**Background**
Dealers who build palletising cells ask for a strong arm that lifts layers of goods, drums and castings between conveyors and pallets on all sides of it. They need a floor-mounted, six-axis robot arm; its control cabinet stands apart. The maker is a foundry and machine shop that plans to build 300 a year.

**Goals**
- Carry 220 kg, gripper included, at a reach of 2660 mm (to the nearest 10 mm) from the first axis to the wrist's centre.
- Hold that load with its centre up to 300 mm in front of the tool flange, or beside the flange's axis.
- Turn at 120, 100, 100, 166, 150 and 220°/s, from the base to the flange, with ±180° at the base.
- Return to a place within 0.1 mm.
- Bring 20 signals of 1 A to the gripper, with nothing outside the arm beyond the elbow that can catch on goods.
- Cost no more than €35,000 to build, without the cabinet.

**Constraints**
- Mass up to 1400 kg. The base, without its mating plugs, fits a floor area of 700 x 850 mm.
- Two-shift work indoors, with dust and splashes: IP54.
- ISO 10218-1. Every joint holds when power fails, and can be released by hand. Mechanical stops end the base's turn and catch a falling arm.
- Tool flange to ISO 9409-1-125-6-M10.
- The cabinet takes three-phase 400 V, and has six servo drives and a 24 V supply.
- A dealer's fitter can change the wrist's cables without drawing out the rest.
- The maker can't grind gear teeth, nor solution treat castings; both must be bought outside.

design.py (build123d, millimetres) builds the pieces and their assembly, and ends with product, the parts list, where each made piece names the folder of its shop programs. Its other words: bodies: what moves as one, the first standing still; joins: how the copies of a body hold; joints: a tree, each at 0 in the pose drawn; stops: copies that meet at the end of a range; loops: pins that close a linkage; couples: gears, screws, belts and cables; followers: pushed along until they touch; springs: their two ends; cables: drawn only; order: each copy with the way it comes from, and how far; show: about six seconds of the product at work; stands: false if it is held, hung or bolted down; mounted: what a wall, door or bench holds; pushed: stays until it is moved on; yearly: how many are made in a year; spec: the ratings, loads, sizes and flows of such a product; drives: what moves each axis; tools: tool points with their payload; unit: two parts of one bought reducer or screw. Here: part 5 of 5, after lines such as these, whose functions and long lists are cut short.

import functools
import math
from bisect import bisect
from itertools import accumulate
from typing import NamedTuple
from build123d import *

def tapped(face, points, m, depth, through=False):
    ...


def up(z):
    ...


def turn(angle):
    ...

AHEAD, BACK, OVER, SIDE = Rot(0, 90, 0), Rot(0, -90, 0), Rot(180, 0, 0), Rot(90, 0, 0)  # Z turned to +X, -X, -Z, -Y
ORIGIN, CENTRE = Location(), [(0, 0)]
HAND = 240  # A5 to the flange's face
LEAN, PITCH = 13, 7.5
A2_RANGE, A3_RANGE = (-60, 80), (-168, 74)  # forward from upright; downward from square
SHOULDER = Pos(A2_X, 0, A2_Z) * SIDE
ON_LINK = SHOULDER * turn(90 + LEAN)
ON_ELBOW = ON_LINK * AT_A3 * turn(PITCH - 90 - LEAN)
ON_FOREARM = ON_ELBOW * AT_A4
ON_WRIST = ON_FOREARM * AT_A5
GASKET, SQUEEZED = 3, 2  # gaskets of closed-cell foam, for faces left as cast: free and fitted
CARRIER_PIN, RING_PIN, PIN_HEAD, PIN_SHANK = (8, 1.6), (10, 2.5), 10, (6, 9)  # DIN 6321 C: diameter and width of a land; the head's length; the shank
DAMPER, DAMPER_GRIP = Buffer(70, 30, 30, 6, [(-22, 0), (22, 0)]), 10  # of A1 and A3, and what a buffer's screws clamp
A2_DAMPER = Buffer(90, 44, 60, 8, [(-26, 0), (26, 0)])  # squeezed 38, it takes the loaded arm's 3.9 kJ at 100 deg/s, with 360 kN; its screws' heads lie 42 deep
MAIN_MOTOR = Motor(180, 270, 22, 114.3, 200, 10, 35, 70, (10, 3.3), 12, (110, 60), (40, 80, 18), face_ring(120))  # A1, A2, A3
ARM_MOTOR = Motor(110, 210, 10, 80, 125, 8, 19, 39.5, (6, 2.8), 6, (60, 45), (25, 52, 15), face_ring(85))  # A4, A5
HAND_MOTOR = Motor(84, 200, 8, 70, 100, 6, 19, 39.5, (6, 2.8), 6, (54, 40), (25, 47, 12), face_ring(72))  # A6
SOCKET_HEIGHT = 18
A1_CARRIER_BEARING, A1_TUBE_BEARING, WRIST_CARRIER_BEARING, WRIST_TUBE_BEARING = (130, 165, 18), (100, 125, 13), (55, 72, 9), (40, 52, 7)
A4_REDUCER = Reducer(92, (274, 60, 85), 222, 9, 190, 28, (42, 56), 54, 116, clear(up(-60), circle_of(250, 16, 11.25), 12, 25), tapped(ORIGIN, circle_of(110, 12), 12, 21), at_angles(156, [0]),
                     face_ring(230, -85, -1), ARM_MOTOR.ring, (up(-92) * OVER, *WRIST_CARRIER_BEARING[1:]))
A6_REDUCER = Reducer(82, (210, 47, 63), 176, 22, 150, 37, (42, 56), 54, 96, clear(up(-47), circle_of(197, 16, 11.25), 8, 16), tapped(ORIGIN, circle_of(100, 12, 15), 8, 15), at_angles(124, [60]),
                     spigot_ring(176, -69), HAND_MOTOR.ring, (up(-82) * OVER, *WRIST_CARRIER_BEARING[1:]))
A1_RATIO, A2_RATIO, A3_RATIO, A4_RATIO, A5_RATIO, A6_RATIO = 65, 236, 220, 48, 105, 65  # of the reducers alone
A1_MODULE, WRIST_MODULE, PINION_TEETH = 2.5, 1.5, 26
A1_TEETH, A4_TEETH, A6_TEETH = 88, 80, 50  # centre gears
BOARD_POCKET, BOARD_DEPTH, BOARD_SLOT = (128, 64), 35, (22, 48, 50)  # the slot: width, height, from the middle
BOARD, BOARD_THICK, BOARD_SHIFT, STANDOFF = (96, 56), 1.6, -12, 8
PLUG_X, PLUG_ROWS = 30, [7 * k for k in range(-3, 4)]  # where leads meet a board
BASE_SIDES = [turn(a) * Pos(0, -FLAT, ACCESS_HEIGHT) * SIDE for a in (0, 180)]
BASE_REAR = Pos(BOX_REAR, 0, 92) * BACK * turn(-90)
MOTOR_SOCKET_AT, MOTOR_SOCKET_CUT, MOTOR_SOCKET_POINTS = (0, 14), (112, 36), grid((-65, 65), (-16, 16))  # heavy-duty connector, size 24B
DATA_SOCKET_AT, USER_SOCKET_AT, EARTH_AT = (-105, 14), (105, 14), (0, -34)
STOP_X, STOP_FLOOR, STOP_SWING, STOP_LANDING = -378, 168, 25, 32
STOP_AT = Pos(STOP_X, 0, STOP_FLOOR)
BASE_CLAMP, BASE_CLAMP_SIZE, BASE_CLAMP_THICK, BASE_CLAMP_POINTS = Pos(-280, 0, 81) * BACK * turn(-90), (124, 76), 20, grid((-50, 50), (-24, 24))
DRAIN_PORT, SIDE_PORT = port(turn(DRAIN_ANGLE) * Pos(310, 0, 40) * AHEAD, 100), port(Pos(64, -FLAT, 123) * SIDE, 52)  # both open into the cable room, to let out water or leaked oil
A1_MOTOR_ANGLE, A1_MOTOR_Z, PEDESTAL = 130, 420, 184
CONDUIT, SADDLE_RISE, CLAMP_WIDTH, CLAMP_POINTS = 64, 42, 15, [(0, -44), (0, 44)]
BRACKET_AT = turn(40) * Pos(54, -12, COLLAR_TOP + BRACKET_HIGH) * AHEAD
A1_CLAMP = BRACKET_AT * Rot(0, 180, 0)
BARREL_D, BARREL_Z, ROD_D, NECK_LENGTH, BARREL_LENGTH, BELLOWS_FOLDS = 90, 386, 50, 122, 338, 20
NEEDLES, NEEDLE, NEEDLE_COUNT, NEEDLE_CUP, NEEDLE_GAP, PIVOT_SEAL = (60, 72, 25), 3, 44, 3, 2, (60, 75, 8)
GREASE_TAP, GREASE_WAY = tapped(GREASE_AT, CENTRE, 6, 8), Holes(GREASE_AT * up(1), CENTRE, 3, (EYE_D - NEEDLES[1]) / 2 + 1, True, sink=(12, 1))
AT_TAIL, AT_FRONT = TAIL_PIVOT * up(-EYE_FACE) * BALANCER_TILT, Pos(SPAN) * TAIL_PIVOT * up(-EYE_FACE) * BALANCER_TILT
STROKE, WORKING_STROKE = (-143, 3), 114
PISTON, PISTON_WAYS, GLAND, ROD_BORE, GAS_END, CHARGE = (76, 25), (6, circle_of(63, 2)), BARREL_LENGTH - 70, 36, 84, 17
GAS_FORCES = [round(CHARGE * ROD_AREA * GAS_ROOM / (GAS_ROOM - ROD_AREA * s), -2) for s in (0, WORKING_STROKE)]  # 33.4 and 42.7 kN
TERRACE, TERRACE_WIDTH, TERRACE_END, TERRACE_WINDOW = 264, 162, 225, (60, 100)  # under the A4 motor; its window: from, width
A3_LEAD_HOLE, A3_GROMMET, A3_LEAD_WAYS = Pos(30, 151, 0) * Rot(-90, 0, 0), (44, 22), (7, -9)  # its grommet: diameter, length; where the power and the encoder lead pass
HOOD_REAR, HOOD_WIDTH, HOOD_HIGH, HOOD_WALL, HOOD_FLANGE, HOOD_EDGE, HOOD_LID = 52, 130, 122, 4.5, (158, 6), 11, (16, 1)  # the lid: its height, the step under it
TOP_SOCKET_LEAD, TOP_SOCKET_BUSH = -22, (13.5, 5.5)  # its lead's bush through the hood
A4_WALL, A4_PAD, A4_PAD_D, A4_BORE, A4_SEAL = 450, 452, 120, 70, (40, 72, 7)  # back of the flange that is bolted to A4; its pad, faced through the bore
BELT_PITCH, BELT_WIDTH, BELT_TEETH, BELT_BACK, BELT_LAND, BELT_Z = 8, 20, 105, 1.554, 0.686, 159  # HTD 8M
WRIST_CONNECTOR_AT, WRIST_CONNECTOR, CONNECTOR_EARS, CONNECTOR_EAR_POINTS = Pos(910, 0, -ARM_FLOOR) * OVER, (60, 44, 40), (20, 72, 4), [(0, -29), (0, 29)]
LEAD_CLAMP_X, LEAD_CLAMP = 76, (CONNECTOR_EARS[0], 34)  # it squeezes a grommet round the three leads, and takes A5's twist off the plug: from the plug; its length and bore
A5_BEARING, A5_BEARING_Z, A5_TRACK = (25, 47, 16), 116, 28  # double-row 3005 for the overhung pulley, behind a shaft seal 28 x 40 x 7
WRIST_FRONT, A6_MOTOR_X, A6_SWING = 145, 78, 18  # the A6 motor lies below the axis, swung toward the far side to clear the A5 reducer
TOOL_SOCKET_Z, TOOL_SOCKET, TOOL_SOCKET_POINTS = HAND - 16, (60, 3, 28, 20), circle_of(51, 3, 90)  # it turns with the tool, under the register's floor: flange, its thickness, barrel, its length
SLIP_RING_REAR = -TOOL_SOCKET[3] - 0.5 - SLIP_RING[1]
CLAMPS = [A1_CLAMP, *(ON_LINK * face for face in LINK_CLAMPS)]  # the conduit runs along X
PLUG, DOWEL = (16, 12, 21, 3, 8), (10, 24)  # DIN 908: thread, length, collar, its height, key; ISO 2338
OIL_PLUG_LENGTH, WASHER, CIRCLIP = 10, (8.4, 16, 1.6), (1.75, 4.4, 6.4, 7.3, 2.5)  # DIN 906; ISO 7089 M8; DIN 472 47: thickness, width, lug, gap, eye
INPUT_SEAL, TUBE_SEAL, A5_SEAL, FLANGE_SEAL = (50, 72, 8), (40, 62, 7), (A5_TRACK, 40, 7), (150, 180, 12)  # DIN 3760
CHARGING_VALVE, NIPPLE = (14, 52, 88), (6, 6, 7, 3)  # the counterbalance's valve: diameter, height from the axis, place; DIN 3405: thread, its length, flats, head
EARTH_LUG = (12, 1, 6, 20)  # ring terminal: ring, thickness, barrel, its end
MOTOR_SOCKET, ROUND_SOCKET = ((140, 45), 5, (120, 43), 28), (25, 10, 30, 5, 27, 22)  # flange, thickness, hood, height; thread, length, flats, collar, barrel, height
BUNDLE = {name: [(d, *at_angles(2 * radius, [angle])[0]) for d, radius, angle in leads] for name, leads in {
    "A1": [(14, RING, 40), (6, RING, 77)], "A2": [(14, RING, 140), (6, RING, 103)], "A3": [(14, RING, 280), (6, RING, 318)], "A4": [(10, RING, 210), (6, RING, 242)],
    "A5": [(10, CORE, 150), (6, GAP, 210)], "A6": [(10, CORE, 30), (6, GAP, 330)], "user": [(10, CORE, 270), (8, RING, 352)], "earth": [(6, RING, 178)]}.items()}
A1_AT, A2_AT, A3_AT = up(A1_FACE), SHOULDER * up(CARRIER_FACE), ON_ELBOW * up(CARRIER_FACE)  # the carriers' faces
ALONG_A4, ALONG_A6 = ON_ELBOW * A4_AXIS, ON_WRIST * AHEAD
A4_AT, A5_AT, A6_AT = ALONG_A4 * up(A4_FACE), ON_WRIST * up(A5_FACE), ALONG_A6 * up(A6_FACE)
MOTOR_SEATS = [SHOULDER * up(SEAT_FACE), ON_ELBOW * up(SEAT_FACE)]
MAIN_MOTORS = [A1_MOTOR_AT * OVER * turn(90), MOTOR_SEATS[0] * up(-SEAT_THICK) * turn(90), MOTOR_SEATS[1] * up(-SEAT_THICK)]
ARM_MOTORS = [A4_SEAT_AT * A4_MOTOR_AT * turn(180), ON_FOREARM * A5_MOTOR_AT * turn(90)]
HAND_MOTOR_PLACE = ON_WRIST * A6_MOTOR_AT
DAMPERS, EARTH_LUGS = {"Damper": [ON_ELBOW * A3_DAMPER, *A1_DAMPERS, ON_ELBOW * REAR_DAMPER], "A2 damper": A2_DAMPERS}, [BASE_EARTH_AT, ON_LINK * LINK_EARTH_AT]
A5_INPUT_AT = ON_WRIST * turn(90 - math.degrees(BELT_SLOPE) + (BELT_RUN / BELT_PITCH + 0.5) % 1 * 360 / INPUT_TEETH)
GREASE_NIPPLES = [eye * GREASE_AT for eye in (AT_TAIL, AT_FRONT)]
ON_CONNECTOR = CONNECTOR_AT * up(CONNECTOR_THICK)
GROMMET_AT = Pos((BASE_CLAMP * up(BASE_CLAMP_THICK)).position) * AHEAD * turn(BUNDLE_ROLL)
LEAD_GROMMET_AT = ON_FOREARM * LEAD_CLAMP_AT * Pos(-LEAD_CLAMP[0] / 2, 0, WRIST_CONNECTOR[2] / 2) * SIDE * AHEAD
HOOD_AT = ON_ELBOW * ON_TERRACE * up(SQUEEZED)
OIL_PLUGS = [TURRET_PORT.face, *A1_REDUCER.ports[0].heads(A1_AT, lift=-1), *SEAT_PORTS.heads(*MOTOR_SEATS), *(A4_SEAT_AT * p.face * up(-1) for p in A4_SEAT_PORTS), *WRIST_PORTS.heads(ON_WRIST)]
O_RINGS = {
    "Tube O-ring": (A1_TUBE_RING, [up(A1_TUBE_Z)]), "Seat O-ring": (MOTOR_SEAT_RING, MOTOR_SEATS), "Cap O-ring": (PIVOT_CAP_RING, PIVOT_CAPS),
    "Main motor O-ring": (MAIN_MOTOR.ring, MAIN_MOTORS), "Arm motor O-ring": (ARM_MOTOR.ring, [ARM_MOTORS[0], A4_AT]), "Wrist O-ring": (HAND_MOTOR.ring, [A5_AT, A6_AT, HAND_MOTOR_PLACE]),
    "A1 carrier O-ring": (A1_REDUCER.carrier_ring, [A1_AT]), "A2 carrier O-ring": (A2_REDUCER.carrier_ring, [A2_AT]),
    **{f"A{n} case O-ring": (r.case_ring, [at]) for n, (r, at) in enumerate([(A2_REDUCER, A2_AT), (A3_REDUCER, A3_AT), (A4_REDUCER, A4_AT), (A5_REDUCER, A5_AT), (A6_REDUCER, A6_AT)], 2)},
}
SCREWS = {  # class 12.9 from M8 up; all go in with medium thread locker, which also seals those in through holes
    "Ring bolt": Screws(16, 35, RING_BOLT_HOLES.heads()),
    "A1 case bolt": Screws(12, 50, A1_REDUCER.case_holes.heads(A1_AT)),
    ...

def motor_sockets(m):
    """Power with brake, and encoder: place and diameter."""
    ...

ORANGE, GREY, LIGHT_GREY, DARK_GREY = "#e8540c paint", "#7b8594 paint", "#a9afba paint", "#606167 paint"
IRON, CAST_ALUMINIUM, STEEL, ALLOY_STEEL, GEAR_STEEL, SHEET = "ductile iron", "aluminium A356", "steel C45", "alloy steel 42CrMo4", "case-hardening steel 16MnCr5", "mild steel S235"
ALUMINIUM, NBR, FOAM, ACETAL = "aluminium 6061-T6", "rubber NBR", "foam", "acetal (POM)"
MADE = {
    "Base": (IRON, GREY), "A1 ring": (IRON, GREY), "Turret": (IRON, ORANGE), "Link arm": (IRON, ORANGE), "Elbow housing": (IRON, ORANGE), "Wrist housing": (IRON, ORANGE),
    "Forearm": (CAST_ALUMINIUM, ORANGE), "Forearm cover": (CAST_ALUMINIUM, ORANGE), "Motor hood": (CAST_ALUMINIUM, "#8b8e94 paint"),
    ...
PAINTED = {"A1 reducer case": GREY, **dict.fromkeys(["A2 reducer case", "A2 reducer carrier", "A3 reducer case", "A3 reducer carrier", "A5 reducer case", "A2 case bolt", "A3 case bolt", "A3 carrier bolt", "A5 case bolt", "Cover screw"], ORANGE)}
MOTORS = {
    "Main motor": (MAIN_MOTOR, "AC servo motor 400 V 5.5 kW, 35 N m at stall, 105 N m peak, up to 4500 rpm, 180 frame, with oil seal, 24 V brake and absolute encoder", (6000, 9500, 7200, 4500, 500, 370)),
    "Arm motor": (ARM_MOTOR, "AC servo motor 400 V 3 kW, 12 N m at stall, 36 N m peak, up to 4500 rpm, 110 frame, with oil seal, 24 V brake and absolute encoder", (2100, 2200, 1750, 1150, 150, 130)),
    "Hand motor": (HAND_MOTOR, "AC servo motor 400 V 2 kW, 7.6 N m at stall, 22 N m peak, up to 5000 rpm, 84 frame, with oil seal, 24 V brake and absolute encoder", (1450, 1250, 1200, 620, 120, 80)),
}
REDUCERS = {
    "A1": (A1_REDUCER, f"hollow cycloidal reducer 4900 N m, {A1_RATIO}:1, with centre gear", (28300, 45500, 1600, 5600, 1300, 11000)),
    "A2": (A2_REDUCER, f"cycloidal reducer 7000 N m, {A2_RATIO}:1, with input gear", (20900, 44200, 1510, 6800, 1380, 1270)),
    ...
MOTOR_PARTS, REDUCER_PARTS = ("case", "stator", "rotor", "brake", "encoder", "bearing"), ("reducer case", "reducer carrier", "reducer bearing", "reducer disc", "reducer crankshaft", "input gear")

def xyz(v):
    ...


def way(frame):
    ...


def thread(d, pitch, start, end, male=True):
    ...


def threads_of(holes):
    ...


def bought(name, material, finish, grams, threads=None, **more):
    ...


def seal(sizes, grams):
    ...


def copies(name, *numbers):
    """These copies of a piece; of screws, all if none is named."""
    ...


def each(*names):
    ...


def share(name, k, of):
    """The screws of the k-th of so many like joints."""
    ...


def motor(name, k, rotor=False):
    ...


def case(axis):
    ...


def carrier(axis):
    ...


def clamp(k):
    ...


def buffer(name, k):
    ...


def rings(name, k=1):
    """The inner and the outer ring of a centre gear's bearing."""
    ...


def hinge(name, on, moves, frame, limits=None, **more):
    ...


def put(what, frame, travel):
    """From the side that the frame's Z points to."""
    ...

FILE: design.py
def drive_in(name, k=1, of=1, travel=0):
    group = SCREWS[name]
    return put(share(name, k, of), group.places[(k - 1) * len(group.places) // of], travel or group.length + 2 * group.m)


def group(name, first, *steps):
    return {"group": name, "steps": [{"put": first if isinstance(first, list) else each(first)}, *steps]}


def sprung_on(name):
    """An O-ring that is stretched into its groove."""
    return {"put": each(name), "in_place": "opened"}


def motor_group(axis, name, k, frame, *on_shaft):
    """A motor with its O-ring and what its shaft carries."""
    return group(f"{axis} motor", motor(name, k, rotor=True), *[put(copy, frame, 130) for copy in on_shaft])


def reducer_steps(axis, frame, travel, *steps, parts=()):
    """A reducer goes in with the O-ring of its case, and with what these steps add."""
    return [group(f"{axis} reducer", [*case(axis), *carrier(axis), *parts], sprung_on(f"{axis} case O-ring"), *steps), put(f"@{axis} reducer", frame, travel)]


def centre_gear_steps(axis, k):
    """A4 and A6: the gear takes both its bearings, and goes into the carrier from the rear."""
    return [group(f"{axis} gear", f"{axis} input gear-1", put(rings("Wrist carrier", k), FORWARD, 80), put(rings("Wrist tube", k), REARWARD, 20)), put(f"@{axis} gear", REARWARD, 80)]


def buffer_steps(name, *numbers):
    return [step for k in numbers for step in (put(f"{name}-{k}", DAMPERS[name][k - 1], 70), drive_in(f"{name} screw", k, len(DAMPERS[name]), 80))]


def earth_steps(k):
    return [put(f"Earth lug-{k}", EARTH_LUGS[k - 1], 130), drive_in("Earth screw", k, len(EARTH_LUGS), 140)]


def seat_steps(k, axis):
    """A2 and A3: seat, motor and plugs go in from the far side."""
    seat, far = MOTOR_SEATS[k - 1], MOTOR_SEATS[k - 1] * OVER
    return [group(f"{axis} seat", f"Motor seat-{k}", put(f"Input seal-{k}", seat, 20), sprung_on(f"Seat O-ring-{k}")), put(f"@{axis} seat", far, 180), drive_in("Seat bolt", k, 2, 180),
            put(copies("Oil plug", 2 * k + 1, 2 * k + 2), far, 160), motor_group(axis, "Main motor", k + 1, seat, f"Main motor O-ring-{k + 1}", f"{axis} input gear-1", f"Input gear screw-{k}"), put(f"@{axis} motor", far, 260), drive_in("Main motor bolt", k + 1, 3, 300)]


def base_side_steps(k, board):
    side = BASE_SIDES[k - 1]
    return [put(copies("Standoff", *range(4 * k - 3, 4 * k + 1)), side, 110), put(board, side, 100), drive_in("Board screw", k, 2, 100), put(f"Access gasket-{k}", side, 70), put(f"Access plate-{k}", side, 70), drive_in("Access screw", k, 2, 70)]


ARM_AXIS = SHOULDER * OVER  # Z along +Y: positive angles lower the arm
NEAR, FAR = SHOULDER, ARM_AXIS
FORWARD, REARWARD = ALONG_A4, ALONG_A4 * OVER
# With the rated load and the forearm level, A2 at 40, 60 and 80 degrees bears 9.3, 10.9 and 11.8 kN m; the counterbalance takes 3.1, 4.4 and 5.7 of them, and tilts the reducer's bearings with 10.5 at most.
GAS_SPRING = f"nitrogen counterbalance cylinder, hollow rod {ROD_D}, stroke {STROKE[1] - STROKE[0]}, charged to {10 * CHARGE} bar, {GAS_FORCES[0] / 1000:g} kN extended and {GAS_FORCES[1] / 1000:g} kN at {WORKING_STROKE}, with eyes, bellows and charging valve"
PULLEY_BEARING = "double-row angular contact ball bearing 3005-2RS, 25 x 47 x 16"
COLLAR_PLUG = "screw plug DIN908 M16x1.5, steel, hexagon socket 8"
NEEDLE_BEARING = "needle roller bearing with machined ring NK60/25, {} x {} x {}".format(*NEEDLES)
SLIP_RING_UNIT = "capsule slip ring, 22 gold rings of 2 A, 300 rpm, with torque tab and a circular socket of 22 pins on its rotor, round flange 60 with its seal, IP67"
JOURNAL_BEARING = "deep groove ball bearing 6012-2RS, 60 x 95 x 18"
# number, sizes, and grams of the inner and the outer ring
GEAR_BEARINGS = {"A1 carrier": (6826, A1_CARRIER_BEARING, (420, 510)), "A1 tube": (6820, A1_TUBE_BEARING, (140, 170)), "Wrist carrier": (6811, WRIST_CARRIER_BEARING, (37, 46)), "Wrist tube": (6808, WRIST_TUBE_BEARING, (15, 19))}


def run(body, frame, *points):
    return [(body, (frame * Pos(*p)).position) for p in points]


def headings(route):
    points = [p for _, p in route]
    legs = [(b - a).normalized() for a, b in zip(points, points[1:])]
    return [legs[0], *((a + b).normalized() for a, b in zip(legs, legs[1:])), legs[-1]]


def beside(route, u, v, start):
    """A lead's own way in a bundle: u and v off its middle, v along Y of the grommet that the bundle starts in."""
    across, last, out = start.y_axis.direction, headings(route)[0], []
    for (body, p), ahead in zip(route, headings(route)):
        across, last = (across - (last + ahead) * (across.dot(ahead) / (1 + last.dot(ahead)))).normalized(), ahead
        out.append((body, p + ahead.cross(across) * u + across * v))
    return out


def cable(d, finish, route):
    return {"d": d, "finish": finish, "through": [[body, xyz(p), xyz(ahead)] for (body, p), ahead in zip(route, headings(route))]}


def plugged(body, m, at, k):
    """Straight into a motor's power (0) or encoder (1) socket."""
    return run(body, at * motor_sockets(m)[k][0], (0, 0, SOCKET_HEIGHT + 6), (0, 0, SOCKET_HEIGHT))


# The harness, leg by leg from the base to the wrist
# From its clamp it lies, greased, in a flat loop on the floor plate, so that A1's 180 degrees twist 1000 of it, up to the collar.
IN_BASE = (run("base", GROMMET_AT, *((0, 0, z) for z in (-22, 0, BASE_CLAMP_THICK, 50)))
           + run("base", ORIGIN, (-190, -8, 74), (-120, -50, 52), (-40, -102, 38), (50, -108, 36), (125, -62, 36), (144, 20, 36), (108, 92, 44), (44, 92, 68), (8, 42, 108), (0, 6, 152), (0, 0, 200)) + run("turret", ORIGIN, *((0, 0, z) for z in (340, 368, 378))))
# Between the clamp at A1 and the one in the link arm's lower window the conduit is free, and hangs in a loop behind the tail: 1150 long, of which A2 takes 930 at the forward end of its range.
UP_THE_LINK = [
    *run("turret", ORIGIN, (0, 0, 392)), *run("turret", A1_CLAMP, (-20, 0, SADDLE_RISE), (15, 0, SADDLE_RISE)),
    *run("turret", ORIGIN, (0, -12, 525), (-60, -45, 545), (-140, -50, 505), (-215, -45, 450), (-285, -55, 450), (-305, -80, 515), (-262, -120, 562), (-200, -166, 592)),
    *run("link arm", ON_LINK, (146, 165, 284), (152, 105, 290), (196, 56, 290), (271, 44, 288), (360, 46, 280), (560, 24, 262), (800, 10, 266), (930, 2, 281), (977, 0, 282))]
OVER_A3 = run("link arm", ON_LINK, (1030, -8, 290)) + run("elbow", ON_ELBOW, (64, -45, 330), (136, -6, 372), (239, 25, 366), (314, 65, 330), (346, 109, 285), (330, 146, 236), (280, 162, 212), (235, 162, 212), (220, 162, 212))
IN_FITTING = run("elbow", ON_ELBOW, (186, 162, 198), (172, 162, 164), (172, 162, 125))
THROUGH_A4 = run("elbow", ON_ELBOW, (172, 190, 52), (196, 234, 8), (245, 245, 0), (270, 245, 0), (400, 245, 0)) + run("forearm", ON_FOREARM, (560, 0, 0), (650, 0, -20))
PLUG_LINE, PLUG_END = ON_FOREARM * WRIST_CONNECTOR_AT * up(WRIST_CONNECTOR[2] / 2), WRIST_CONNECTOR[0] / 2
TO_THE_PLUG = run("forearm", ON_FOREARM, (745, 0, -70), (795, 0, -118)) + run("forearm", PLUG_LINE, (-PLUG_END - 30, 0, 0), (-PLUG_END, 0, 0))
THROUGH_A5 = run("forearm", PLUG_LINE, (PLUG_END, 0, 0), *((LEAD_CLAMP_X + s * LEAD_CLAMP[0] / 2, 0, 0) for s in (-1, 1))) + run("forearm", ON_FOREARM, (1100, 0, -158), (1176, 0, -162), (1202, 0, -152), (1210, 0, -130)) + run("wrist", ON_WRIST, (0, 0, -82))
PAST_THE_POST = [(-120, 112), (-210, 60), (-262, 76), (-305, 82)]  # the way of the boards' leads, beside the base clamp
LEGS = [IN_BASE, UP_THE_LINK, OVER_A3 + IN_FITTING, THROUGH_A4, TO_THE_PLUG, THROUGH_A5]
HARNESS = [station for leg in LEGS[:-1] for station in leg]


def lead(in_bundle, finish, start, legs, end):
    """From its socket or board, along so many legs of the harness, to its end. The last leg is a lead of its own, from the wrist's plug on."""
    d, u, v = in_bundle
    route = start + beside(HARNESS, u, v, GROMMET_AT)[:sum(map(len, LEGS[:legs]))]
    return [cable(d, finish, part) for part in ([route, beside(THROUGH_A5, u, v, LEAD_GROMMET_AT) + end] if legs == len(LEGS) else [route + end])]


def into_lug(body, k):
    _, _, barrel, end = EARTH_LUG
    return run(body, EARTH_LUGS[k] * up(barrel / 2 + 0.2), (end + 12, 0, 0), (end, 0, 0))


def through_grommet(k):
    return [tuple((A3_LEAD_HOLE * Pos(A3_LEAD_WAYS[k], 0, s * A3_GROMMET[1] / 2)).position) for s in (1, -1)]


def from_plate(x, y, depth):
    return run("base", ON_CONNECTOR, (x, y, -depth), (x, y, -depth - 22))


def from_board(side, y):
    return run("base", side, (BOARD_SHIFT + PLUG_X + 2, y, -18), (38, y, -20), (BOARD_SLOT[2], y, -42), (BOARD_SLOT[2], y, -72))


# axis: legs of the harness that it takes; body, size and place of its motor; the ways of both leads to the motor
LEADS = {
    "A1": (1, "turret", MAIN_MOTOR, MAIN_MOTORS[0], turn(A1_MOTOR_ANGLE), [[(38, 6, 430), (34, 8, 480), (30, 4, 550), (20, 0, 606), (34, 0, 638)], [(34, 20, 430), (34, 24, 560), (23, 9, 640), (38, 0, 672)]]),
    "A2": (1, "turret", MAIN_MOTOR, MAIN_MOTORS[1], ORIGIN, [[(14, 40, 412), (40, 68, 440), (80, 116, 520), (130, 186, 585), (175, 204, 600)], [(6, 48, 426), (34, 82, 446), (64, 128, 520), (125, 213, 585), (175, 233, 600)]]),
    "A3": (3, "elbow", MAIN_MOTOR, MAIN_MOTORS[2], ON_ELBOW, [[(150, 185, 70), (95, 220, 36), (48, 204, 6), *through_grommet(0), (34, 110, -26), (20, 108, -95), (8, 118, -162), (2, 108, -194)],
                                                              [(150, 200, 70), (85, 232, 40), (30, 208, 10), *through_grommet(1), (16, 120, -22), (0, 128, -105), (-8, 134, -174), (-2, 112, -224)]]),
    "A4": (3, "elbow", ARM_MOTOR, ARM_MOTORS[0], ON_ELBOW, [[(160, 180, 66), (125, 205, 20), (97, 238, 2)], [(156, 168, 60), (110, 196, 10), (76, 238, 0)]]),
    "A5": (4, "forearm", ARM_MOTOR, ARM_MOTORS[1], ON_FOREARM, [[(740, 0, -42), (810, 0, -55)], [(740, 12, -52), (810, 4, -74)]]),
    "A6": (6, "wrist", HAND_MOTOR, HAND_MOTOR_PLACE, ON_WRIST, [[(-14, 8, -58), (-42, 24, -32), (-72, 28, -20), (-89, 17, -18)], [(-10, 16, -52), (-46, 29, -12), (-88, 30, -6), (-108, 19, -15)]]),
}
POWER, SIGNAL, USER, EARTH = "#c8641e plastic", "#2f7d4a plastic", "black rubber", "#b9c42a plastic"

# Electrics. The cabinet (3 x 400 V; six servo drives, 24 V supply, two-channel stop circuit) stands apart; its stop button takes the drives' torque off and drops the brakes.
#   drive outputs, 400 V: A1 to A3 25 A at stall, 70 A peak, 4 x 4 mm2; A4 and A5 9 A, 22 A peak, A6 5.5 A, 14 A peak, 4 x 1.5 mm2. Motor socket -> six power leads -> motors
#   brakes, 24 V, 1 A each on A1 to A3 and 0.5 A on A4 to A6: two more cores in each power lead; the brake release board's six buttons, guarded by the near access plate, feed them by hand. Motor socket -> brake lead -> board
#     the board has its 24 V only from the cabinet's key-switched service output, which a 24 V battery backs when power fails; its suppressors let a coil swing to -33 V, so that the brake drops in some 40 ms
#   encoders and winding sensors, 5 V, 0.15 A each, RS-485: data socket -> data lead -> encoder board -> six encoder leads -> motors; the board's 3.6 V lithium thionyl chloride cell keeps their counts, at 3.35 V behind its diode
#   user signals, 24 V, 1 A a core: user socket -> one lead to the top socket, one through the wrist's plug and the slip ring to the tool socket
#   all leads are torsion cable for 360 degrees a metre; A1 twists them by 180 a metre, A4 by 330 and A5 by 280
#   earth: earth stud -> motor socket -> the earth core of each power lead; a strap from the stud to the base, and a lead of its own to the link arm, which has no motor
CABLES = [
    cable(CONDUIT, "#66676d plastic", UP_THE_LINK + OVER_A3),  # a hollow conduit, with the leads of A3 to A6 and the user's inside
    *[part for k, (axis, (legs, body, m, at, frame, ways)) in enumerate(LEADS.items())
      for part in lead(BUNDLE[axis][0], POWER, from_plate(16 * k - 40, MOTOR_SOCKET_AT[1], 20), legs, run(body, frame, *ways[0]) + plugged(body, m, at, 0))],
    *[part for k, (axis, (legs, body, m, at, frame, ways)) in enumerate(LEADS.items())
      for part in lead(BUNDLE[axis][1], SIGNAL, from_board(BASE_SIDES[1], PLUG_ROWS[k]) + run("base", ORIGIN, *((x, y, 46 + 9 * k) for x, y in PAST_THE_POST), (-340, 76, 52 + 9 * k), (-356, 42, 58 + 9 * k)), legs, run(body, frame, *ways[1]) + plugged(body, m, at, 1))],
    # the tool's lead ends on the slip ring's stator
    *lead(BUNDLE["user"][0], USER, from_plate(*USER_SOCKET_AT, ROUND_SOCKET[1]), 6, run("wrist", ON_WRIST, (4, 0, -45), (20, 0, -12), (52, 0, 0), (A6_MOTOR_X, 0, 0), (TOOL_SOCKET_Z + SLIP_RING_REAR, 0, 0))),
    *lead(BUNDLE["user"][1], USER, from_plate(USER_SOCKET_AT[0], USER_SOCKET_AT[1] - 8, ROUND_SOCKET[1]), 3,
          run("elbow", ON_ELBOW, (145, 195, 72), (100, 232, 42), (88, 275, 40), (88, 332, 42), (90, 361, 16), (90, 375, 0), (90, TERRACE + SQUEEZED + HOOD_HIGH - TOP_SOCKET_BUSH[1], 0))),
    cable(6, SIGNAL, from_plate(*DATA_SOCKET_AT, ROUND_SOCKET[1]) + run("base", ORIGIN, *((x, y, 102) for x, y in PAST_THE_POST[::-1])) + from_board(BASE_SIDES[1], PLUG_ROWS[-1])[::-1]),
    cable(10, USER, from_plate(48, MOTOR_SOCKET_AT[1] - 10, 20) + run("base", ORIGIN, *((x, -y, 108) for x, y in PAST_THE_POST[::-1]), (-20, -140, 100), (40, -146, 80)) + from_board(BASE_SIDES[0], 0)[::-1]),
    cable(5, EARTH, run("base", ON_CONNECTOR, (*EARTH_AT, -16), (*EARTH_AT, -36), (0, -16, -56), (0, 3, -38), (0, 3, -20))),
    cable(5, EARTH, run("base", ON_CONNECTOR * Pos(*EARTH_AT), (4, 0, 9), (30, 0, 9), (130, -14, 8), (160, -42, 6)) + into_lug("base", 0)),
    *lead(BUNDLE["earth"][0], EARTH, from_plate(*EARTH_AT, 16), 2, run("link arm", ON_LINK, (1002, 14, 280), (1014, 42, 264), (1016, 46, 244)) + into_lug("link arm", 1)),
]

product = {
    "name": "Six-axis heavy payload arm, 220 kg",
    "yearly": 300,
    "pieces": {
        **{name: {"folder": name.lower().replace(" ", "_"), "material": material, "finish": finish} for name, (material, finish) in MADE.items()},
        **{f"{size} {part}": bought(name, {"case": "aluminium", "encoder": "plastic"}.get(part, "steel"), {"case": "black paint", "stator": "copper", "encoder": "black plastic"}.get(part, "bright steel"), g,
                                    threads_of(tapped(up(m.reach), CENTRE, m.end_screw, 2.5 * m.end_screw)) if part == "rotor" else None) for size, (m, name, grams) in MOTORS.items() for part, g in zip(MOTOR_PARTS, grams)},
        **{f"{axis} {part}": bought(name, "hardened steel", PAINTED.get(f"{axis} {part}", "bright steel"), g, {"reducer carrier": threads_of(r.carrier_holes), "reducer case": [t for p in r.ports for t in threads_of(p)]}.get(part))
           for axis, (r, name, grams) in REDUCERS.items() for part, g in zip(REDUCER_PARTS, grams)},
        **{name: {"bought": f"{s.standard} M{s.m}x{s.length}", "finish": PAINTED.get(name, "blackened steel" if s.m > 6 else "stainless steel")} for name, s in SCREWS.items()},
        "A5 reducer cover": bought(REDUCERS["A5"][1], "steel", "bright steel", 410),
        "Counterbalance rod": bought(GAS_SPRING, "steel", DARK_GREY, 10000, threads_of(GREASE_TAP)),
        "Counterbalance barrel": bought(GAS_SPRING, "steel", DARK_GREY, 11200, threads_of(GREASE_TAP)),
        "Grease nipple": bought("flush grease nipple DIN3405 A M6x1, steel", SHEET, "zinc steel", 2, [thread(NIPPLE[0], 1, ORIGIN, up(-NIPPLE[1]))]),
        "Bellows": bought(GAS_SPRING, "rubber", "black rubber", 130),
        "Needle bearing cup": bought(NEEDLE_BEARING, "bearing steel 100Cr6", "bright steel", 145),

        "Needle bearing needles": bought(NEEDLE_BEARING, "bearing steel 100Cr6", "bright steel", 55),
        "A5 bearing inner ring": bought(PULLEY_BEARING, "bearing steel 100Cr6", "bright steel", 45),
        "A5 bearing outer ring": bought(PULLEY_BEARING, "bearing steel 100Cr6", "bright steel", 60),
        "Circlip": bought("bore circlip DIN 472 47 x 1.75, groove 49.5 x 1.85", "spring steel", "blackened spring steel", 6.5, flexible=True),
        "Journal bearing inner ring": bought(JOURNAL_BEARING, "bearing steel 100Cr6", "bright steel", 170),
        "Journal bearing outer ring": bought(JOURNAL_BEARING, "bearing steel 100Cr6", "bright steel", 250),
        **{f"{name} bearing {ring} ring": bought("deep groove ball bearing {}, {} x {} x {}".format(number, *sizes), "bearing steel 100Cr6", "bright steel", g)
           for name, (number, sizes, grams) in GEAR_BEARINGS.items() for ring, g in zip(("inner", "outer"), grams)},
        "Belt": bought(f"timing belt round-tooth 8 mm, 20 wide, endless, {BELT_PITCH * BELT_TEETH} long, {BELT_TEETH} teeth", "rubber", "black rubber", 80),
        "Input seal": seal(INPUT_SEAL, 37), "Tube seal": seal(TUBE_SEAL, 27), "A4 seal": seal(A4_SEAL, 38), "A5 seal": seal(A5_SEAL, 12), "Flange seal": seal(FLANGE_SEAL, 190), "Pivot seal": seal(PIVOT_SEAL, 20),
        **{name: {"bought": f"ORING {ring.bore}x{ring.cord}"} for name, (ring, _) in O_RINGS.items()},
        "Dowel": {"bought": "ISO2338 {}x{}".format(*DOWEL)},
        **{name: bought(f"diamond locating pin DIN 6321 C, hardened and ground, relieved head {size[0]} g6 x {PIN_HEAD}, shank {PIN_SHANK[0]} n6", "bearing steel 100Cr6", "bright steel", g)
           for name, size, g in (("Ring diamond pin", RING_PIN, 6), ("Carrier diamond pin", CARRIER_PIN, 4))},
        "Lock nut": {"bought": "ISO4032 M6"},
        "Clamp nut": {"bought": "ISO4032 M6"},
        "Key": bought("parallel key DIN6885 A 6 x 6 x 20, steel C45", STEEL, "bright steel", 5.3),
        **{name: bought(COLLAR_PLUG, SHEET, finish, 22, [thread(16, 1.5, up(-2.25), up(-PLUG[1]))]) for name, finish in (("Base plug", "zinc steel"), ("Link plug", ORANGE), ("Turret plug", ORANGE))},
        "Oil plug": bought("taper screw plug DIN906 M16x1.5, steel, hexagon socket 8", SHEET, "blackened steel", 12, [{**thread(16, 1.5, ORIGIN, up(-OIL_PLUG_LENGTH)), "taper": "1:16"}]),
        "Earth nut": {"bought": "ISO4032 M8"},
        "Motor plate washer": {"bought": "ISO7089 M8"},
        "Base clamp": bought("split strain relief frame 124 x 76, two halves that screw shut round a grommet, bore 63", "polyamide", "black plastic", 150),
        "Harness grommet": bought("split clamp grommet, 15 ways, epdm, 66 across when free, for a clamp of 63", "rubber", "black rubber", 50),
        "Lead grommet": bought("split clamp grommet, ways of 10, 10 and 6, epdm, 36 across when free, for a clamp of 34", "rubber", "black rubber", 17),
        "Harness collar": bought("split cable collar, 15 ways, closed-cell foam, for a bore of 80", FOAM, "black rubber", 10),
        "A3 grommet": bought("split cable grommet, ways of 14 and 6, epdm, for a hole of 44", "rubber", "black rubber", 36),
        "Standoff": bought("male-female hexagon standoff M3 x 8 + 6, 5.5 across flats, brass", "brass", "brass", 1.8, [thread(3, 0.5, up(-0.75), up(-6)), thread(3, 0.5, up(STANDOFF), up(STANDOFF - 6), False)]),
        **{name: bought("polyurethane stop buffer {} x {} x {}, 95 Shore A, with steel bushes for two screws M{}".format(*b[:4]), "polyurethane", "#e8540c plastic", g) for name, b, g in (("Damper", DAMPER, 75), ("A2 damper", A2_DAMPER, 275))},
        "Motor socket": bought("heavy-duty connector 24B, bulkhead housing with modular insert, 690 V 40 A", "aluminium", "light grey paint", 420),
        "Data socket": bought("circular signal socket M23, 19 pins, panel thread M25x1.5", "brass", "nickel", 90, [thread(25, 1.5, ORIGIN, up(-ROUND_SOCKET[1]))]),
        "User socket": bought("circular signal socket M23, 32 pins, panel thread M25x1.5", "brass", "nickel", 90, [thread(25, 1.5, ORIGIN, up(-ROUND_SOCKET[1]))]),
        "Earth stud": bought("earth stud M8 with hexagon collar", "brass", "brass", 22, [thread(8, 1.25, ORIGIN, up(-16))]),
        "Earth lug": bought("ring terminal M6, tinned copper", "copper", "nickel", 3.5),
        "Top socket": bought("user signal socket with protective cap, 10 pins", "aluminium", DARK_GREY, 110),
        "Tool socket": bought(SLIP_RING_UNIT, "aluminium", "black paint", 75),
        "Slip ring": bought(SLIP_RING_UNIT, "aluminium", "black paint", 85),
        "Wrist connector": bought("keyed modular connector with mounting ears, inserts for motor with brake 400 V 16 A, encoder and 22 signals", "polyamide", "black plastic", 120),
        "Lead clamp": bought("hinged cable clamp with mounting ears, for a grommet, bore 34", "polyamide", "black plastic", 23),
        "Conduit fitting": bought("flanged conduit elbow 90 degrees, size 64, with clamping band", "polyamide", "#85878d plastic", 190),
        "Fitting band": bought("flanged conduit elbow 90 degrees, size 64, with clamping band", "stainless steel", "stainless steel", 60),
    },
    "bodies": {
        "base": ["Base-1"],
        "stop lever": ["Stop lever-1"],
        "turret": [*each("Turret", "A1 tube", "Tube O-ring", "Harness collar", "A1 carrier O-ring", "A2 case O-ring", "Turret plug", "Carrier diamond pin-1", "A1 carrier bearing outer ring", "A1 tube bearing inner ring"), *copies("Main motor O-ring", 1, 2),
                   *each("A1 carrier bolt", "A2 case bolt", "Motor seat-1", "Seat O-ring-1", "Input seal-1", "Pivot pin-1", "Thrust ring-1", "Pivot plate-1", "Pivot screw-1"), *copies("Flared sleeve", 1, 2), *carrier("A1"), *case("A2"),
                   *motor("Main motor", 1), *motor("Main motor", 2), *copies("Main motor bolt")[:8], *share("Seat bolt", 1, 2), *buffer("A2 damper", 1), *buffer("A2 damper", 2), *copies("Oil plug", 1, 3, 4), *copies("Needle bearing needles", 1, 2),
                   *each("Conduit bracket", "Bracket screw"), *clamp(1), *copies("Clamp nut", 1, 2)],
        "A1 centre gear": each("A1 input gear-1", "A1 carrier bearing inner ring", "A1 tube bearing outer ring"),
        "A1 rotor": each("Main motor rotor-1", "A1 pinion", "Retaining plate-1", "A1 pinion screw"),
        "A2 rotor": each("Main motor rotor-2", "A2 input gear-1", "Input gear screw-1"),
        "link arm": [*each("Link arm", "A2 carrier bolt", "A3 carrier bolt", "Pivot pin-2", "Thrust ring-2", "Pivot plate-2", "Pivot screw-2", "Link plug", "A2 carrier O-ring", "Earth lug-2", "Earth screw-2"), *carrier("A2"), *carrier("A3"),
                     *copies("Carrier diamond pin", 2, 3), *copies("Needle bearing needles", 3, 4), *clamp(2), *clamp(3)],
        "counterbalance rod": [*each("Counterbalance rod", "Bellows", "Grease nipple-1", "Pivot seal-1", "Pivot cap-1", "Cap O-ring-1"), *copies("Needle bearing cup", 1, 2)],
        "counterbalance barrel": [*each("Counterbalance barrel", "Grease nipple-2", "Pivot seal-2", "Pivot cap-2", "Cap O-ring-2"), *copies("Needle bearing cup", 3, 4)],
        "elbow": [*each("Elbow housing", "Elbow plug", "A3 case bolt", "Motor seat-2", "Seat O-ring-2", "Input seal-2", "A4 motor seat", "Centre tube-1", "A4 case bolt", "A4 short bolt", "Motor hood", "Hood screw", "Top socket", "Top socket screw",
                        "Hood gasket", "Hood seal", "A3 grommet", "Wrist tube bearing inner ring-1", "Conduit fitting", "Fitting band", "Fitting screw", "A3 case O-ring", "A4 case O-ring", "Main motor O-ring-3", "Arm motor O-ring"),
                  *case("A3"), *case("A4"), *motor("Main motor", 3), *motor("Arm motor", 1), *share("Main motor bolt", 3, 3), *share("Seat bolt", 2, 2), *share("Arm motor bolt", 1, 2), *copies("Wear sleeve", 1, 2), *copies("Oil plug", 5, 6, 7, 8), *buffer("Damper", 1), *buffer("Damper", 4)],
        "A3 rotor": each("Main motor rotor-3", "A3 input gear-1", "Input gear screw-2"),
        "A4 centre gear": ["A4 input gear-1", "Wrist carrier bearing inner ring-1", "Wrist tube bearing outer ring-1"],
        "A4 rotor": each("Arm motor rotor-1", "Wrist pinion-1", "End washer-1", "End screw-1"),
        "forearm": [*each("Forearm", "A4 carrier bolt", "A4 seal", "Root gasket", "Root lid", "Root screw", "Motor plate", "Motor plate screw", "Tension block", "Tension block screw", "Tension bolt", "Lock nut", "Belt", "A5 hub", "Hub bolt", "A5 carrier bolt", "A5 seal",
                          "A5 bearing outer ring", "A5 journal", "Journal bolt", "Journal bearing inner ring", "Wear sleeve-3", "Cover screw", "Circlip", "Clamp ring", "Wrist connector", "Wrist connector screw", "Lead clamp", "Lead grommet", "Lead clamp screw", "Wrist carrier bearing outer ring-1"),
                    *each("Arm motor O-ring-2", "Wrist O-ring-1"), *copies("Carrier diamond pin", 4, 6), *copies("Motor plate washer", 1, 2, 3, 4),
                    *copies("Forearm cover", 1, 2), *copies("Cover gasket", 1, 2), *carrier("A4"), *carrier("A5"), *motor("Arm motor", 2), *share("Arm motor bolt", 2, 2)],
        "A5 rotor": each("Arm motor rotor-2", "Motor pulley", "End washer-3", "End screw-3"),
        "A5 input": each("A5 shaft", "A5 input gear-1", "Key-1", "Key-2", "Input pulley", "End washer-4", "End screw-4", "A5 gear screw", "A5 bearing inner ring"),
        "wrist": [*each("Wrist housing", "A5 case bolt", "Journal bearing outer ring", "A6 tube-1", "Wear sleeve-4", "Slip ring", "Wrist tube bearing inner ring-2", "Hand motor bolt", "Wrist gasket", "Wrist lid", "Wrist lid screw", "End ring", "End ring bolt", "Flange seal", "A5 reducer cover"),
                  *each("Wrist plug", "Grease plug", "A5 case O-ring", "A6 case O-ring", "Wrist O-ring-3"), *copies("Oil plug", 9, 10), *case("A5"), *case("A6"), *motor("Hand motor", 1)],
        "A6 centre gear": ["A6 input gear-1", "Wrist carrier bearing inner ring-2", "Wrist tube bearing outer ring-2"],
        "A6 rotor": each("Hand motor rotor-1", "Wrist pinion-2", "End washer-2", "End screw-2"),
        "flange": [*each("Tool flange", "Flange bolt", "Tube seal-1", "Wrist O-ring-2", "Tool socket", "Tool socket screw", "Carrier diamond pin-5", "Wrist carrier bearing outer ring-2"), *carrier("A6")],
    },
    "joins": [[a, b, "press"] for a, b in [
        ("Dowel-1", "Base-1"), ("Ring diamond pin-1", "Base-1"), ("A1 tube-1", "Turret-1"), ("Harness collar-1", "Flared sleeve-1"), ("Input seal-1", "Motor seat-1"), ("Input seal-2", "Motor seat-2"),
        *((f"Carrier diamond pin-{k}", f"A{axis} reducer carrier-1") for k, axis in enumerate((1, 2, 3, 4, 6), 1)), ("Carrier diamond pin-6", "A5 hub-1"),
        ("A1 carrier bearing inner ring-1", "A1 input gear-1"), ("A1 tube bearing outer ring-1", "A1 input gear-1"),
        *((f"Wrist {ring} ring-{k}", f"{axis} input gear-1") for k, axis in ((1, "A4"), (2, "A6")) for ring in ("carrier bearing inner", "tube bearing outer")),
        ("Pivot pin-1", "Turret-1"), ("Pivot pin-2", "Link arm-1"), ("Pivot seal-1", "Counterbalance rod-1"), ("Pivot seal-2", "Counterbalance barrel-1"),
        ("Needle bearing cup-1", "Counterbalance rod-1"), ("Needle bearing cup-2", "Counterbalance rod-1"), ("Needle bearing cup-3", "Counterbalance barrel-1"), ("Needle bearing cup-4", "Counterbalance barrel-1"),
        ("Pivot cap-1", "Counterbalance rod-1"), ("Pivot cap-2", "Counterbalance barrel-1"), ("Centre tube-1", "A4 motor seat-1"), ("A6 tube-1", "Wrist housing-1"),
        ("A4 seal-1", "Forearm-1"), ("Tube seal-1", "Tool flange-1"), ("A3 grommet-1", "Elbow housing-1"),
        ("A5 seal-1", "A5 hub-1"), ("A5 bearing outer ring-1", "A5 hub-1"), ("A5 bearing inner ring-1", "A5 shaft-1"), ("Journal bearing outer ring-1", "Wrist housing-1"), ("Flange seal-1", "End ring-1")]]
    + [["Harness grommet-1", "Base clamp-1", "clamp"], ["Lead grommet-1", "Lead clamp-1", "clamp"]]
    + [["Hood seal-1", "Elbow housing-1", "glue"]]  # the foam is self-adhesive
    + [[a, b, "snap"] for a, b in [
        ("Flared sleeve-1", "A1 tube-1"), ("Flared sleeve-2", "A1 tube-1"), ("Wear sleeve-1", "Centre tube-1"), ("Wear sleeve-2", "Centre tube-1"), ("Wear sleeve-3", "A5 journal-1"), ("Wear sleeve-4", "A6 tube-1")]],
    "joints": [
        hinge("A1", "base", "turret", A1_AT, [-180, 180]),
        hinge("A2", "turret", "link arm", A2_AT * OVER, [LEAN + end for end in A2_RANGE]),
        hinge("A3", "link arm", "elbow", A3_AT * OVER, [PITCH - LEAN + end for end in A3_RANGE]),
        hinge("A4", "elbow", "forearm", A4_AT, [-300, 300]),
        hinge("A5", "forearm", "wrist", A5_AT * OVER, [-125, 125]),
        hinge("A6", "wrist", "flange", A6_AT, [-360, 360]),
        hinge("A1 centre gear", "turret", "A1 centre gear", A1_AT),
        hinge("A1 rotor", "turret", "A1 rotor", MAIN_MOTORS[0] * OVER),
        hinge("A2 rotor", "turret", "A2 rotor", MAIN_MOTORS[1] * OVER),
        hinge("A3 rotor", "elbow", "A3 rotor", MAIN_MOTORS[2] * OVER),
        hinge("A4 centre gear", "elbow", "A4 centre gear", A4_AT * up(-A4_REDUCER.length)),
        hinge("A4 rotor", "elbow", "A4 rotor", ARM_MOTORS[0]),
        hinge("A5 input", "forearm", "A5 input", ON_WRIST * up(A5_BEARING_Z) * OVER),
        hinge("A5 rotor", "forearm", "A5 rotor", ARM_MOTORS[1] * OVER),
        hinge("A6 centre gear", "wrist", "A6 centre gear", A6_AT * up(-A6_REDUCER.length)),
        hinge("A6 rotor", "wrist", "A6 rotor", HAND_MOTOR_PLACE),
        hinge("stop lever", "base", "stop lever", STOP_AT, [-STOP_SWING, STOP_SWING]),
        hinge("counterbalance pivot", "turret", "counterbalance rod", AT_TAIL * up(BARREL_Z)),
        {"name": "counterbalance stroke", "type": "slide", "on": "counterbalance rod", "moves": "counterbalance barrel", "at": xyz(AT_FRONT * Pos(-BARREL_LENGTH, 0, BARREL_Z)), "axis": way(AT_TAIL * AHEAD), "range": list(STROKE)},
    ],
    "loops": [{"between": ["counterbalance barrel", "link arm"], "at": xyz(AT_FRONT * up(BARREL_Z)), "axis": way(AT_FRONT)}],
    "couples": [
        {"follows": "A1 centre gear", "drive": "A1", "ratio": A1_RATIO, "between": ["A1 input gear-1", "A1 reducer carrier-1"], "unit": True},
        {"follows": "A1 rotor", "drive": "A1 centre gear", "ratio": -A1_TEETH / PINION_TEETH, "between": ["A1 pinion-1", "A1 input gear-1"]},
        {"follows": "A2 rotor", "drive": "A2", "ratio": A2_RATIO, "between": ["A2 input gear-1", "A2 reducer carrier-1"], "unit": True},
        {"follows": "A3 rotor", "drive": "A3", "ratio": -A3_RATIO, "between": ["A3 input gear-1", "A3 reducer carrier-1"], "unit": True},
        {"follows": "A4 centre gear", "drive": "A4", "ratio": A4_RATIO, "between": ["A4 input gear-1", "A4 reducer carrier-1"], "unit": True},
        {"follows": "A4 rotor", "drive": "A4 centre gear", "ratio": -A4_TEETH / PINION_TEETH, "between": ["Wrist pinion-1", "A4 input gear-1"]},
        {"follows": "A5 input", "drive": "A5", "ratio": -A5_RATIO, "between": ["A5 input gear-1", "A5 reducer cover-1"], "unit": True},
        {"follows": "A5 rotor", "drive": "A5 input", "between": ["Motor pulley-1", "Input pulley-1"], "belt": "Belt-1"},
        {"follows": "A6 centre gear", "drive": "A6", "ratio": A6_RATIO, "between": ["A6 input gear-1", "A6 reducer carrier-1"], "unit": True},
        {"follows": "A6 rotor", "drive": "A6 centre gear", "ratio": -A6_TEETH / PINION_TEETH, "between": ["Wrist pinion-2", "A6 input gear-1"]},
    ],
    "followers": [{"joint": "stop lever", "between": ["Stop lever-1", "Turret-1"], "pushed": True}],
    "stops": [{"joint": "stop lever", "at": at, "between": ["Stop lever-1", f"Damper-{k}"]} for k, at in ((2, STOP_SWING), (3, -STOP_SWING))],
    "springs": [{"copy": "Bellows-1", "from": ["counterbalance rod", xyz(AT_TAIL * Pos(NECK_LENGTH, 0, BARREL_Z))], "to": ["counterbalance barrel", xyz(AT_FRONT * Pos(-BARREL_LENGTH, 0, BARREL_Z))]}],
    "drives": [{"joint": joint, "by": [f"{size} stator-{k}", f"{size} rotor-{k}"], "rated": rated, "peak": peak, "speed": speed, "brake": True} for joint, size, k, rated, peak, speed in [
        ("A1", "Main motor", 1, 4900, 12250, 120), ("A2", "Main motor", 2, 6600, 17500, 100), ("A3", "Main motor", 3, 4900, 12250, 100),
        ("A4", "Arm motor", 1, 1360, 3400, 166), ("A5", "Arm motor", 2, 1360, 3400, 150), ("A6", "Hand motor", 1, 735, 1840, 220)]],
    "tools": [{"on": "Tool flange-1", "at": xyz(ALONG_A6 * up(HAND)), "payload_kg": 220}],
    "cables": CABLES,
    "order": [
        {"put": ["Base-1"]}, put(("Dowel", "Ring diamond pin"), ORIGIN, 60), put("Base plug-1", DRAIN_PORT.face, 20), put("Base plug-2", NEAR, 40),
        put("Stop lever", ORIGIN, 60), put("Stop pin", ORIGIN, 70), drive_in("Stop screw"), *buffer_steps("Damper", 2, 3),
        put("A1 ring", ORIGIN, 70), drive_in("Ring bolt", travel=100),
        put([*case("A1"), *carrier("A1")], ORIGIN, 80), drive_in("A1 case bolt", travel=130), put("Oil plug-2", OIL_PLUGS[1], 70), put("A1 carrier O-ring", ORIGIN, 80), put("Carrier diamond pin-1", ORIGIN, 20),
        group("A1 gear", "A1 input gear-1", put(rings("A1 carrier"), OVER, 100), put(rings("A1 tube"), ORIGIN, 20)), put("@A1 gear", ORIGIN, 100),
        group("turret", "Turret", put("A1 tube", OVER, 180), put("Flared sleeve-1", ORIGIN, 70), put("Flared sleeve-2", OVER, 40), sprung_on("Tube O-ring"), put("Oil plug-1", ORIGIN, 60), put("Turret plug", ORIGIN, 30), *buffer_steps("A2 damper", 1, 2),
              put("Conduit bracket", ORIGIN, 400), drive_in("Bracket screw", travel=400)),
        put("@turret", ORIGIN, 200), drive_in("A1 carrier bolt", travel=310), put("Floor plate", OVER, 30), drive_in("Floor screw"),  # from below: the base stands on trestles
        motor_group("A1", "Main motor", 1, MAIN_MOTORS[0], "Main motor O-ring-1", "A1 pinion", "Retaining plate-1", "A1 pinion screw"), put("@A1 motor", ORIGIN, 160), drive_in("Main motor bolt", 1, 3, 300),
        *reducer_steps("A2", NEAR, 170, put("Carrier diamond pin-2", NEAR, 20)), drive_in("A2 case bolt"), put("A2 carrier O-ring", NEAR, 20),
        group("link arm", "Link arm", put("Link plug", NEAR, 20), *earth_steps(2)), put("@link arm", NEAR, 200), drive_in("A2 carrier bolt", travel=260),
        *seat_steps(1, "A2"),
        group("elbow", "Elbow housing", *buffer_steps("Damper", 1), put("Damper-4", NEAR, 70), drive_in("Damper screw", 4, len(DAMPERS["Damper"]), 80), drive_in("Elbow plug"), *reducer_steps("A3", NEAR, 170, put("Carrier diamond pin-3", NEAR, 20)), drive_in("A3 case bolt"), *seat_steps(2, "A3"),
              motor_group("A4", "Arm motor", 1, FORWARD, "Arm motor O-ring", "Wrist pinion-1", "End washer-1", "End screw-1"),
              group("A4 seat", "A4 motor seat", put("Centre tube-1", FORWARD, 80), put("Wear sleeve-1", REARWARD, 40), put("Wear sleeve-2", FORWARD, 40)),
              put("@A4 seat", FORWARD, 80), *reducer_steps("A4", FORWARD, 160, put("Carrier diamond pin-4", FORWARD, 20), *centre_gear_steps("A4", 1)), drive_in("A4 case bolt", travel=200), drive_in("A4 short bolt", travel=140),
              *[put(f"Oil plug-{k}", OIL_PLUGS[k - 1], 40) for k in (7, 8)],
              put("@A4 motor", REARWARD, 330), drive_in("Arm motor bolt", 1, 2, 330)),
        put("@elbow", FAR, 300), drive_in("A3 carrier bolt", travel=180),
        put("Arm motor O-ring-2", FORWARD, 30), group("forearm", "Forearm", put("A4 seal", REARWARD, 120)), put("@forearm", FORWARD, 130), put("Clamp ring", FORWARD, 880), drive_in("A4 carrier bolt", travel=920),
        put("Root gasket", FORWARD, 320), put("Root lid", FORWARD, 320), drive_in("Root screw", travel=320),
        # the wrist takes its three leads on the bench, before its lid closes; their contacts are clipped into the plug once they are through the journal
        group("wrist", "Wrist housing", group("A6 tube", "A6 tube", put("Wear sleeve-4", REARWARD, 40)), put("@A6 tube", FORWARD, 100), put(copies("Oil plug", 9, 10), FAR, 30), drive_in("Wrist plug", 1, 2), drive_in("Wrist plug", 2, 2), put(("Journal bearing outer ring", "Journal bearing inner ring"), FAR, 30),
              motor_group("A6", "Hand motor", 1, FORWARD, "Wrist O-ring-3", "Wrist pinion-2", "End washer-2", "End screw-2"), put("@A6 motor", REARWARD, 280), drive_in("Hand motor bolt", travel=240),
              *reducer_steps("A6", FORWARD, 160, put("Carrier diamond pin-5", FORWARD, 20), *centre_gear_steps("A6", 2)), put("Wrist O-ring-2", FORWARD, 40), group("end ring", "End ring", put("Flange seal", FORWARD, 20)), put("@end ring", FORWARD, 100), drive_in("End ring bolt", travel=110),
              group("flange", "Tool flange", put("Tube seal-1", REARWARD, 20)), put("@flange", FORWARD, 40), drive_in("Flange bolt", travel=60), put(("Tool socket", "Slip ring"), FORWARD, 110), drive_in("Tool socket screw", travel=40),
              *reducer_steps("A5", NEAR, 100, drive_in("Grease plug", 1, 2), drive_in("Grease plug", 2, 2), parts=["A5 reducer cover-1"]), drive_in("A5 case bolt"), put("Wrist O-ring-1", NEAR, 20), put("Wrist gasket", REARWARD, 20), put("Wrist lid", REARWARD, 20), drive_in("Wrist lid screw")),
        put("@wrist", FORWARD, 270),
        group("A5 hub", "A5 hub", put("Carrier diamond pin-6", FAR, 20), put("A5 seal", FAR, 20), put(("A5 bearing inner ring", "A5 bearing outer ring"), NEAR, 30), put("Circlip", NEAR, 20), put("A5 shaft", FAR, 80),
              put(copies("Key", 1, 2), A5_INPUT_AT * AHEAD, 80), put("A5 input gear-1", FAR, 40), drive_in("A5 gear screw", travel=40)),
        put("@A5 hub", NEAR, 140), drive_in("A5 carrier bolt", travel=70), drive_in("Hub bolt", travel=60),
        group("journal", "A5 journal", put("Wear sleeve-3", FAR, 30)), put("@journal", FAR, 80), drive_in("Journal bolt", travel=50),
        group("A5 motor", motor("Arm motor", 2, rotor=True), put("Motor plate", NEAR, 60), drive_in("Arm motor bolt", 2, 2, 240), put("Motor pulley", NEAR, 60), put("End washer-3", NEAR, 20), put("End screw-3", NEAR, 30)),
        put("@A5 motor", NEAR, 260), put(copies("Motor plate washer", 1, 2, 3, 4), NEAR, 50), drive_in("Motor plate screw", travel=70),
        group("tensioner", "Tension block", group("tension bolt", "Tension bolt", put("Lock nut", REARWARD, 45)), put("@tension bolt", FORWARD, 50)), put("@tensioner", NEAR, 60), drive_in("Tension block screw", travel=70),
        put("Belt", NEAR, 40), put("Input pulley", NEAR, 50), put("End washer-4", NEAR, 20), put("End screw-4", NEAR, 40),
        put(copies("Pivot pin", 1, 2), NEAR, 70), put(copies("Thrust ring", 1, 2), NEAR, 80),
        # the counterbalance goes on empty, so that it can be set to length by hand, and is charged once its caps are on; it is let down again to come off
        group("counterbalance", each("Counterbalance rod", "Counterbalance barrel", "Bellows"), *[put((f"Needle bearing cup-{k}", f"Needle bearing needles-{k}"), FAR if k % 2 else NEAR, 60) for k in (1, 2, 3, 4)], put(copies("Pivot seal", 1, 2), FAR, 20),
              put(copies("Grease nipple", 1, 2), GREASE_NIPPLES[0], 20)),
        put("@counterbalance", NEAR, 80), put(copies("Pivot plate", 1, 2), NEAR, 40), drive_in("Pivot screw"),
        *[step for k in (1, 2) for step in (group(f"cap {k}", f"Pivot cap-{k}", sprung_on(f"Cap O-ring-{k}")), put(f"@cap {k}", NEAR, 20))],
        # the harness is threaded here, and plugged to the motors and the wrist, before its collar, clamps and covers close
        put("Harness collar", ORIGIN, 50), {"put": ["A3 grommet-1"], "path": [xyz(-25 * (ON_ELBOW * A3_LEAD_HOLE).z_axis.direction), [0, 260, 0]]},
        put("Wrist connector", FAR, 60), drive_in("Wrist connector screw", travel=70), group("lead clamp", "Lead clamp", put("Lead grommet", FORWARD, 30)), put("@lead clamp", FAR, 60), drive_in("Lead clamp screw", travel=70),
        *[step for k, side in ((1, NEAR), (2, FAR)) for step in (put(f"Cover gasket-{k}", side, 50), put(f"Forearm cover-{k}", side, 40), drive_in("Cover screw", k, 2, 50))],
        put("Conduit saddle-1", ORIGIN, 300), put("Conduit strap-1", ORIGIN, 300), {"put": share("Clamp screw", 1, 3), "path": [xyz(55 * A1_CLAMP.z_axis.direction), [0, 0, 400]]}, put(copies("Clamp nut", 1, 2), BRACKET_AT, 12),
        *[step for k, at in enumerate(CLAMPS[1:], 2) for step in (put(f"Conduit saddle-{k}", at, 130), put(f"Conduit strap-{k}", at, 100), drive_in("Clamp screw", k, 3, 70))],
        put(("Conduit fitting", "Fitting band"), NEAR, 60), drive_in("Fitting screw", travel=110),
        group("hood", "Motor hood", put("Top socket", HOOD_AT, 20), drive_in("Top socket screw")), put("Hood gasket", HOOD_AT, 150), put("Hood seal", HOOD_AT, 150),
        {"put": ["@hood"], "path": [xyz(3 * (HOOD_AT.z_axis.direction - HOOD_AT.x_axis.direction)), xyz(150 * HOOD_AT.z_axis.direction)]}, drive_in("Hood screw", travel=160),
        # the base clamp is shut round the leads outside, on the slack of their loop, and goes in by the connector plate's window
        group("base clamp", "Base clamp", put("Harness grommet", BASE_REAR, 30)), put("@base clamp", BASE_REAR, 180), drive_in("Base clamp screw", travel=180),
        group("connector plate", "Connector plate", put("Motor socket", BASE_REAR, 30), drive_in("Socket screw", travel=50), put(("Data socket", "User socket", "Earth stud"), BASE_REAR, 30), put("Earth nut", BASE_REAR * OVER, 30)),
        put("Connector gasket", BASE_REAR, 20), put("@connector plate", BASE_REAR, 40), drive_in("Connector screw"), *earth_steps(1),
        *base_side_steps(1, "Brake release board"), *base_side_steps(2, "Encoder board"),
    ],
    "show": [
        {"move": {"A1": -55, "A2": 48, "A3": -8, "A4": 0, "A5": 57, "A6": 0}, "seconds": 1.4},
        {"move": {"A1": -55, "A2": 10, "A3": -10, "A4": 0, "A5": 97, "A6": 0}, "seconds": 0.9},
        {"move": {"A1": 70, "A2": 15, "A3": -45, "A4": 110, "A5": -65, "A6": 180}, "seconds": 1.7},
        {"move": {"A1": 70, "A2": 58, "A3": -22, "A4": 0, "A5": 61, "A6": 90}, "seconds": 1.2},
        {"move": {"A1": 0, "A2": 0, "A3": 0, "A4": 0, "A5": 0, "A6": 0}, "seconds": 1.3},
    ],
    "stands": False,
    "mounted": ["Base-1"],
    "spec": {"grams": 1240000, "volts": 400, "ip": 54, "mates": [["Tool flange-1", "PCD 125"]],
             "loads": [{"on": "Tool flange-1", "newtons": 2160, "way": [0, 0, -1], "at": xyz(ALONG_A6 * up(HAND))},
                       *[{"on": f"Pivot pin-{k}", "newtons": GAS_FORCES[1], "way": way(AT_TAIL * push), "at": xyz(eye * up(BARREL_Z))} for k, (eye, push) in enumerate([(AT_TAIL, BACK), (AT_FRONT, AHEAD)], 1)]]},
}
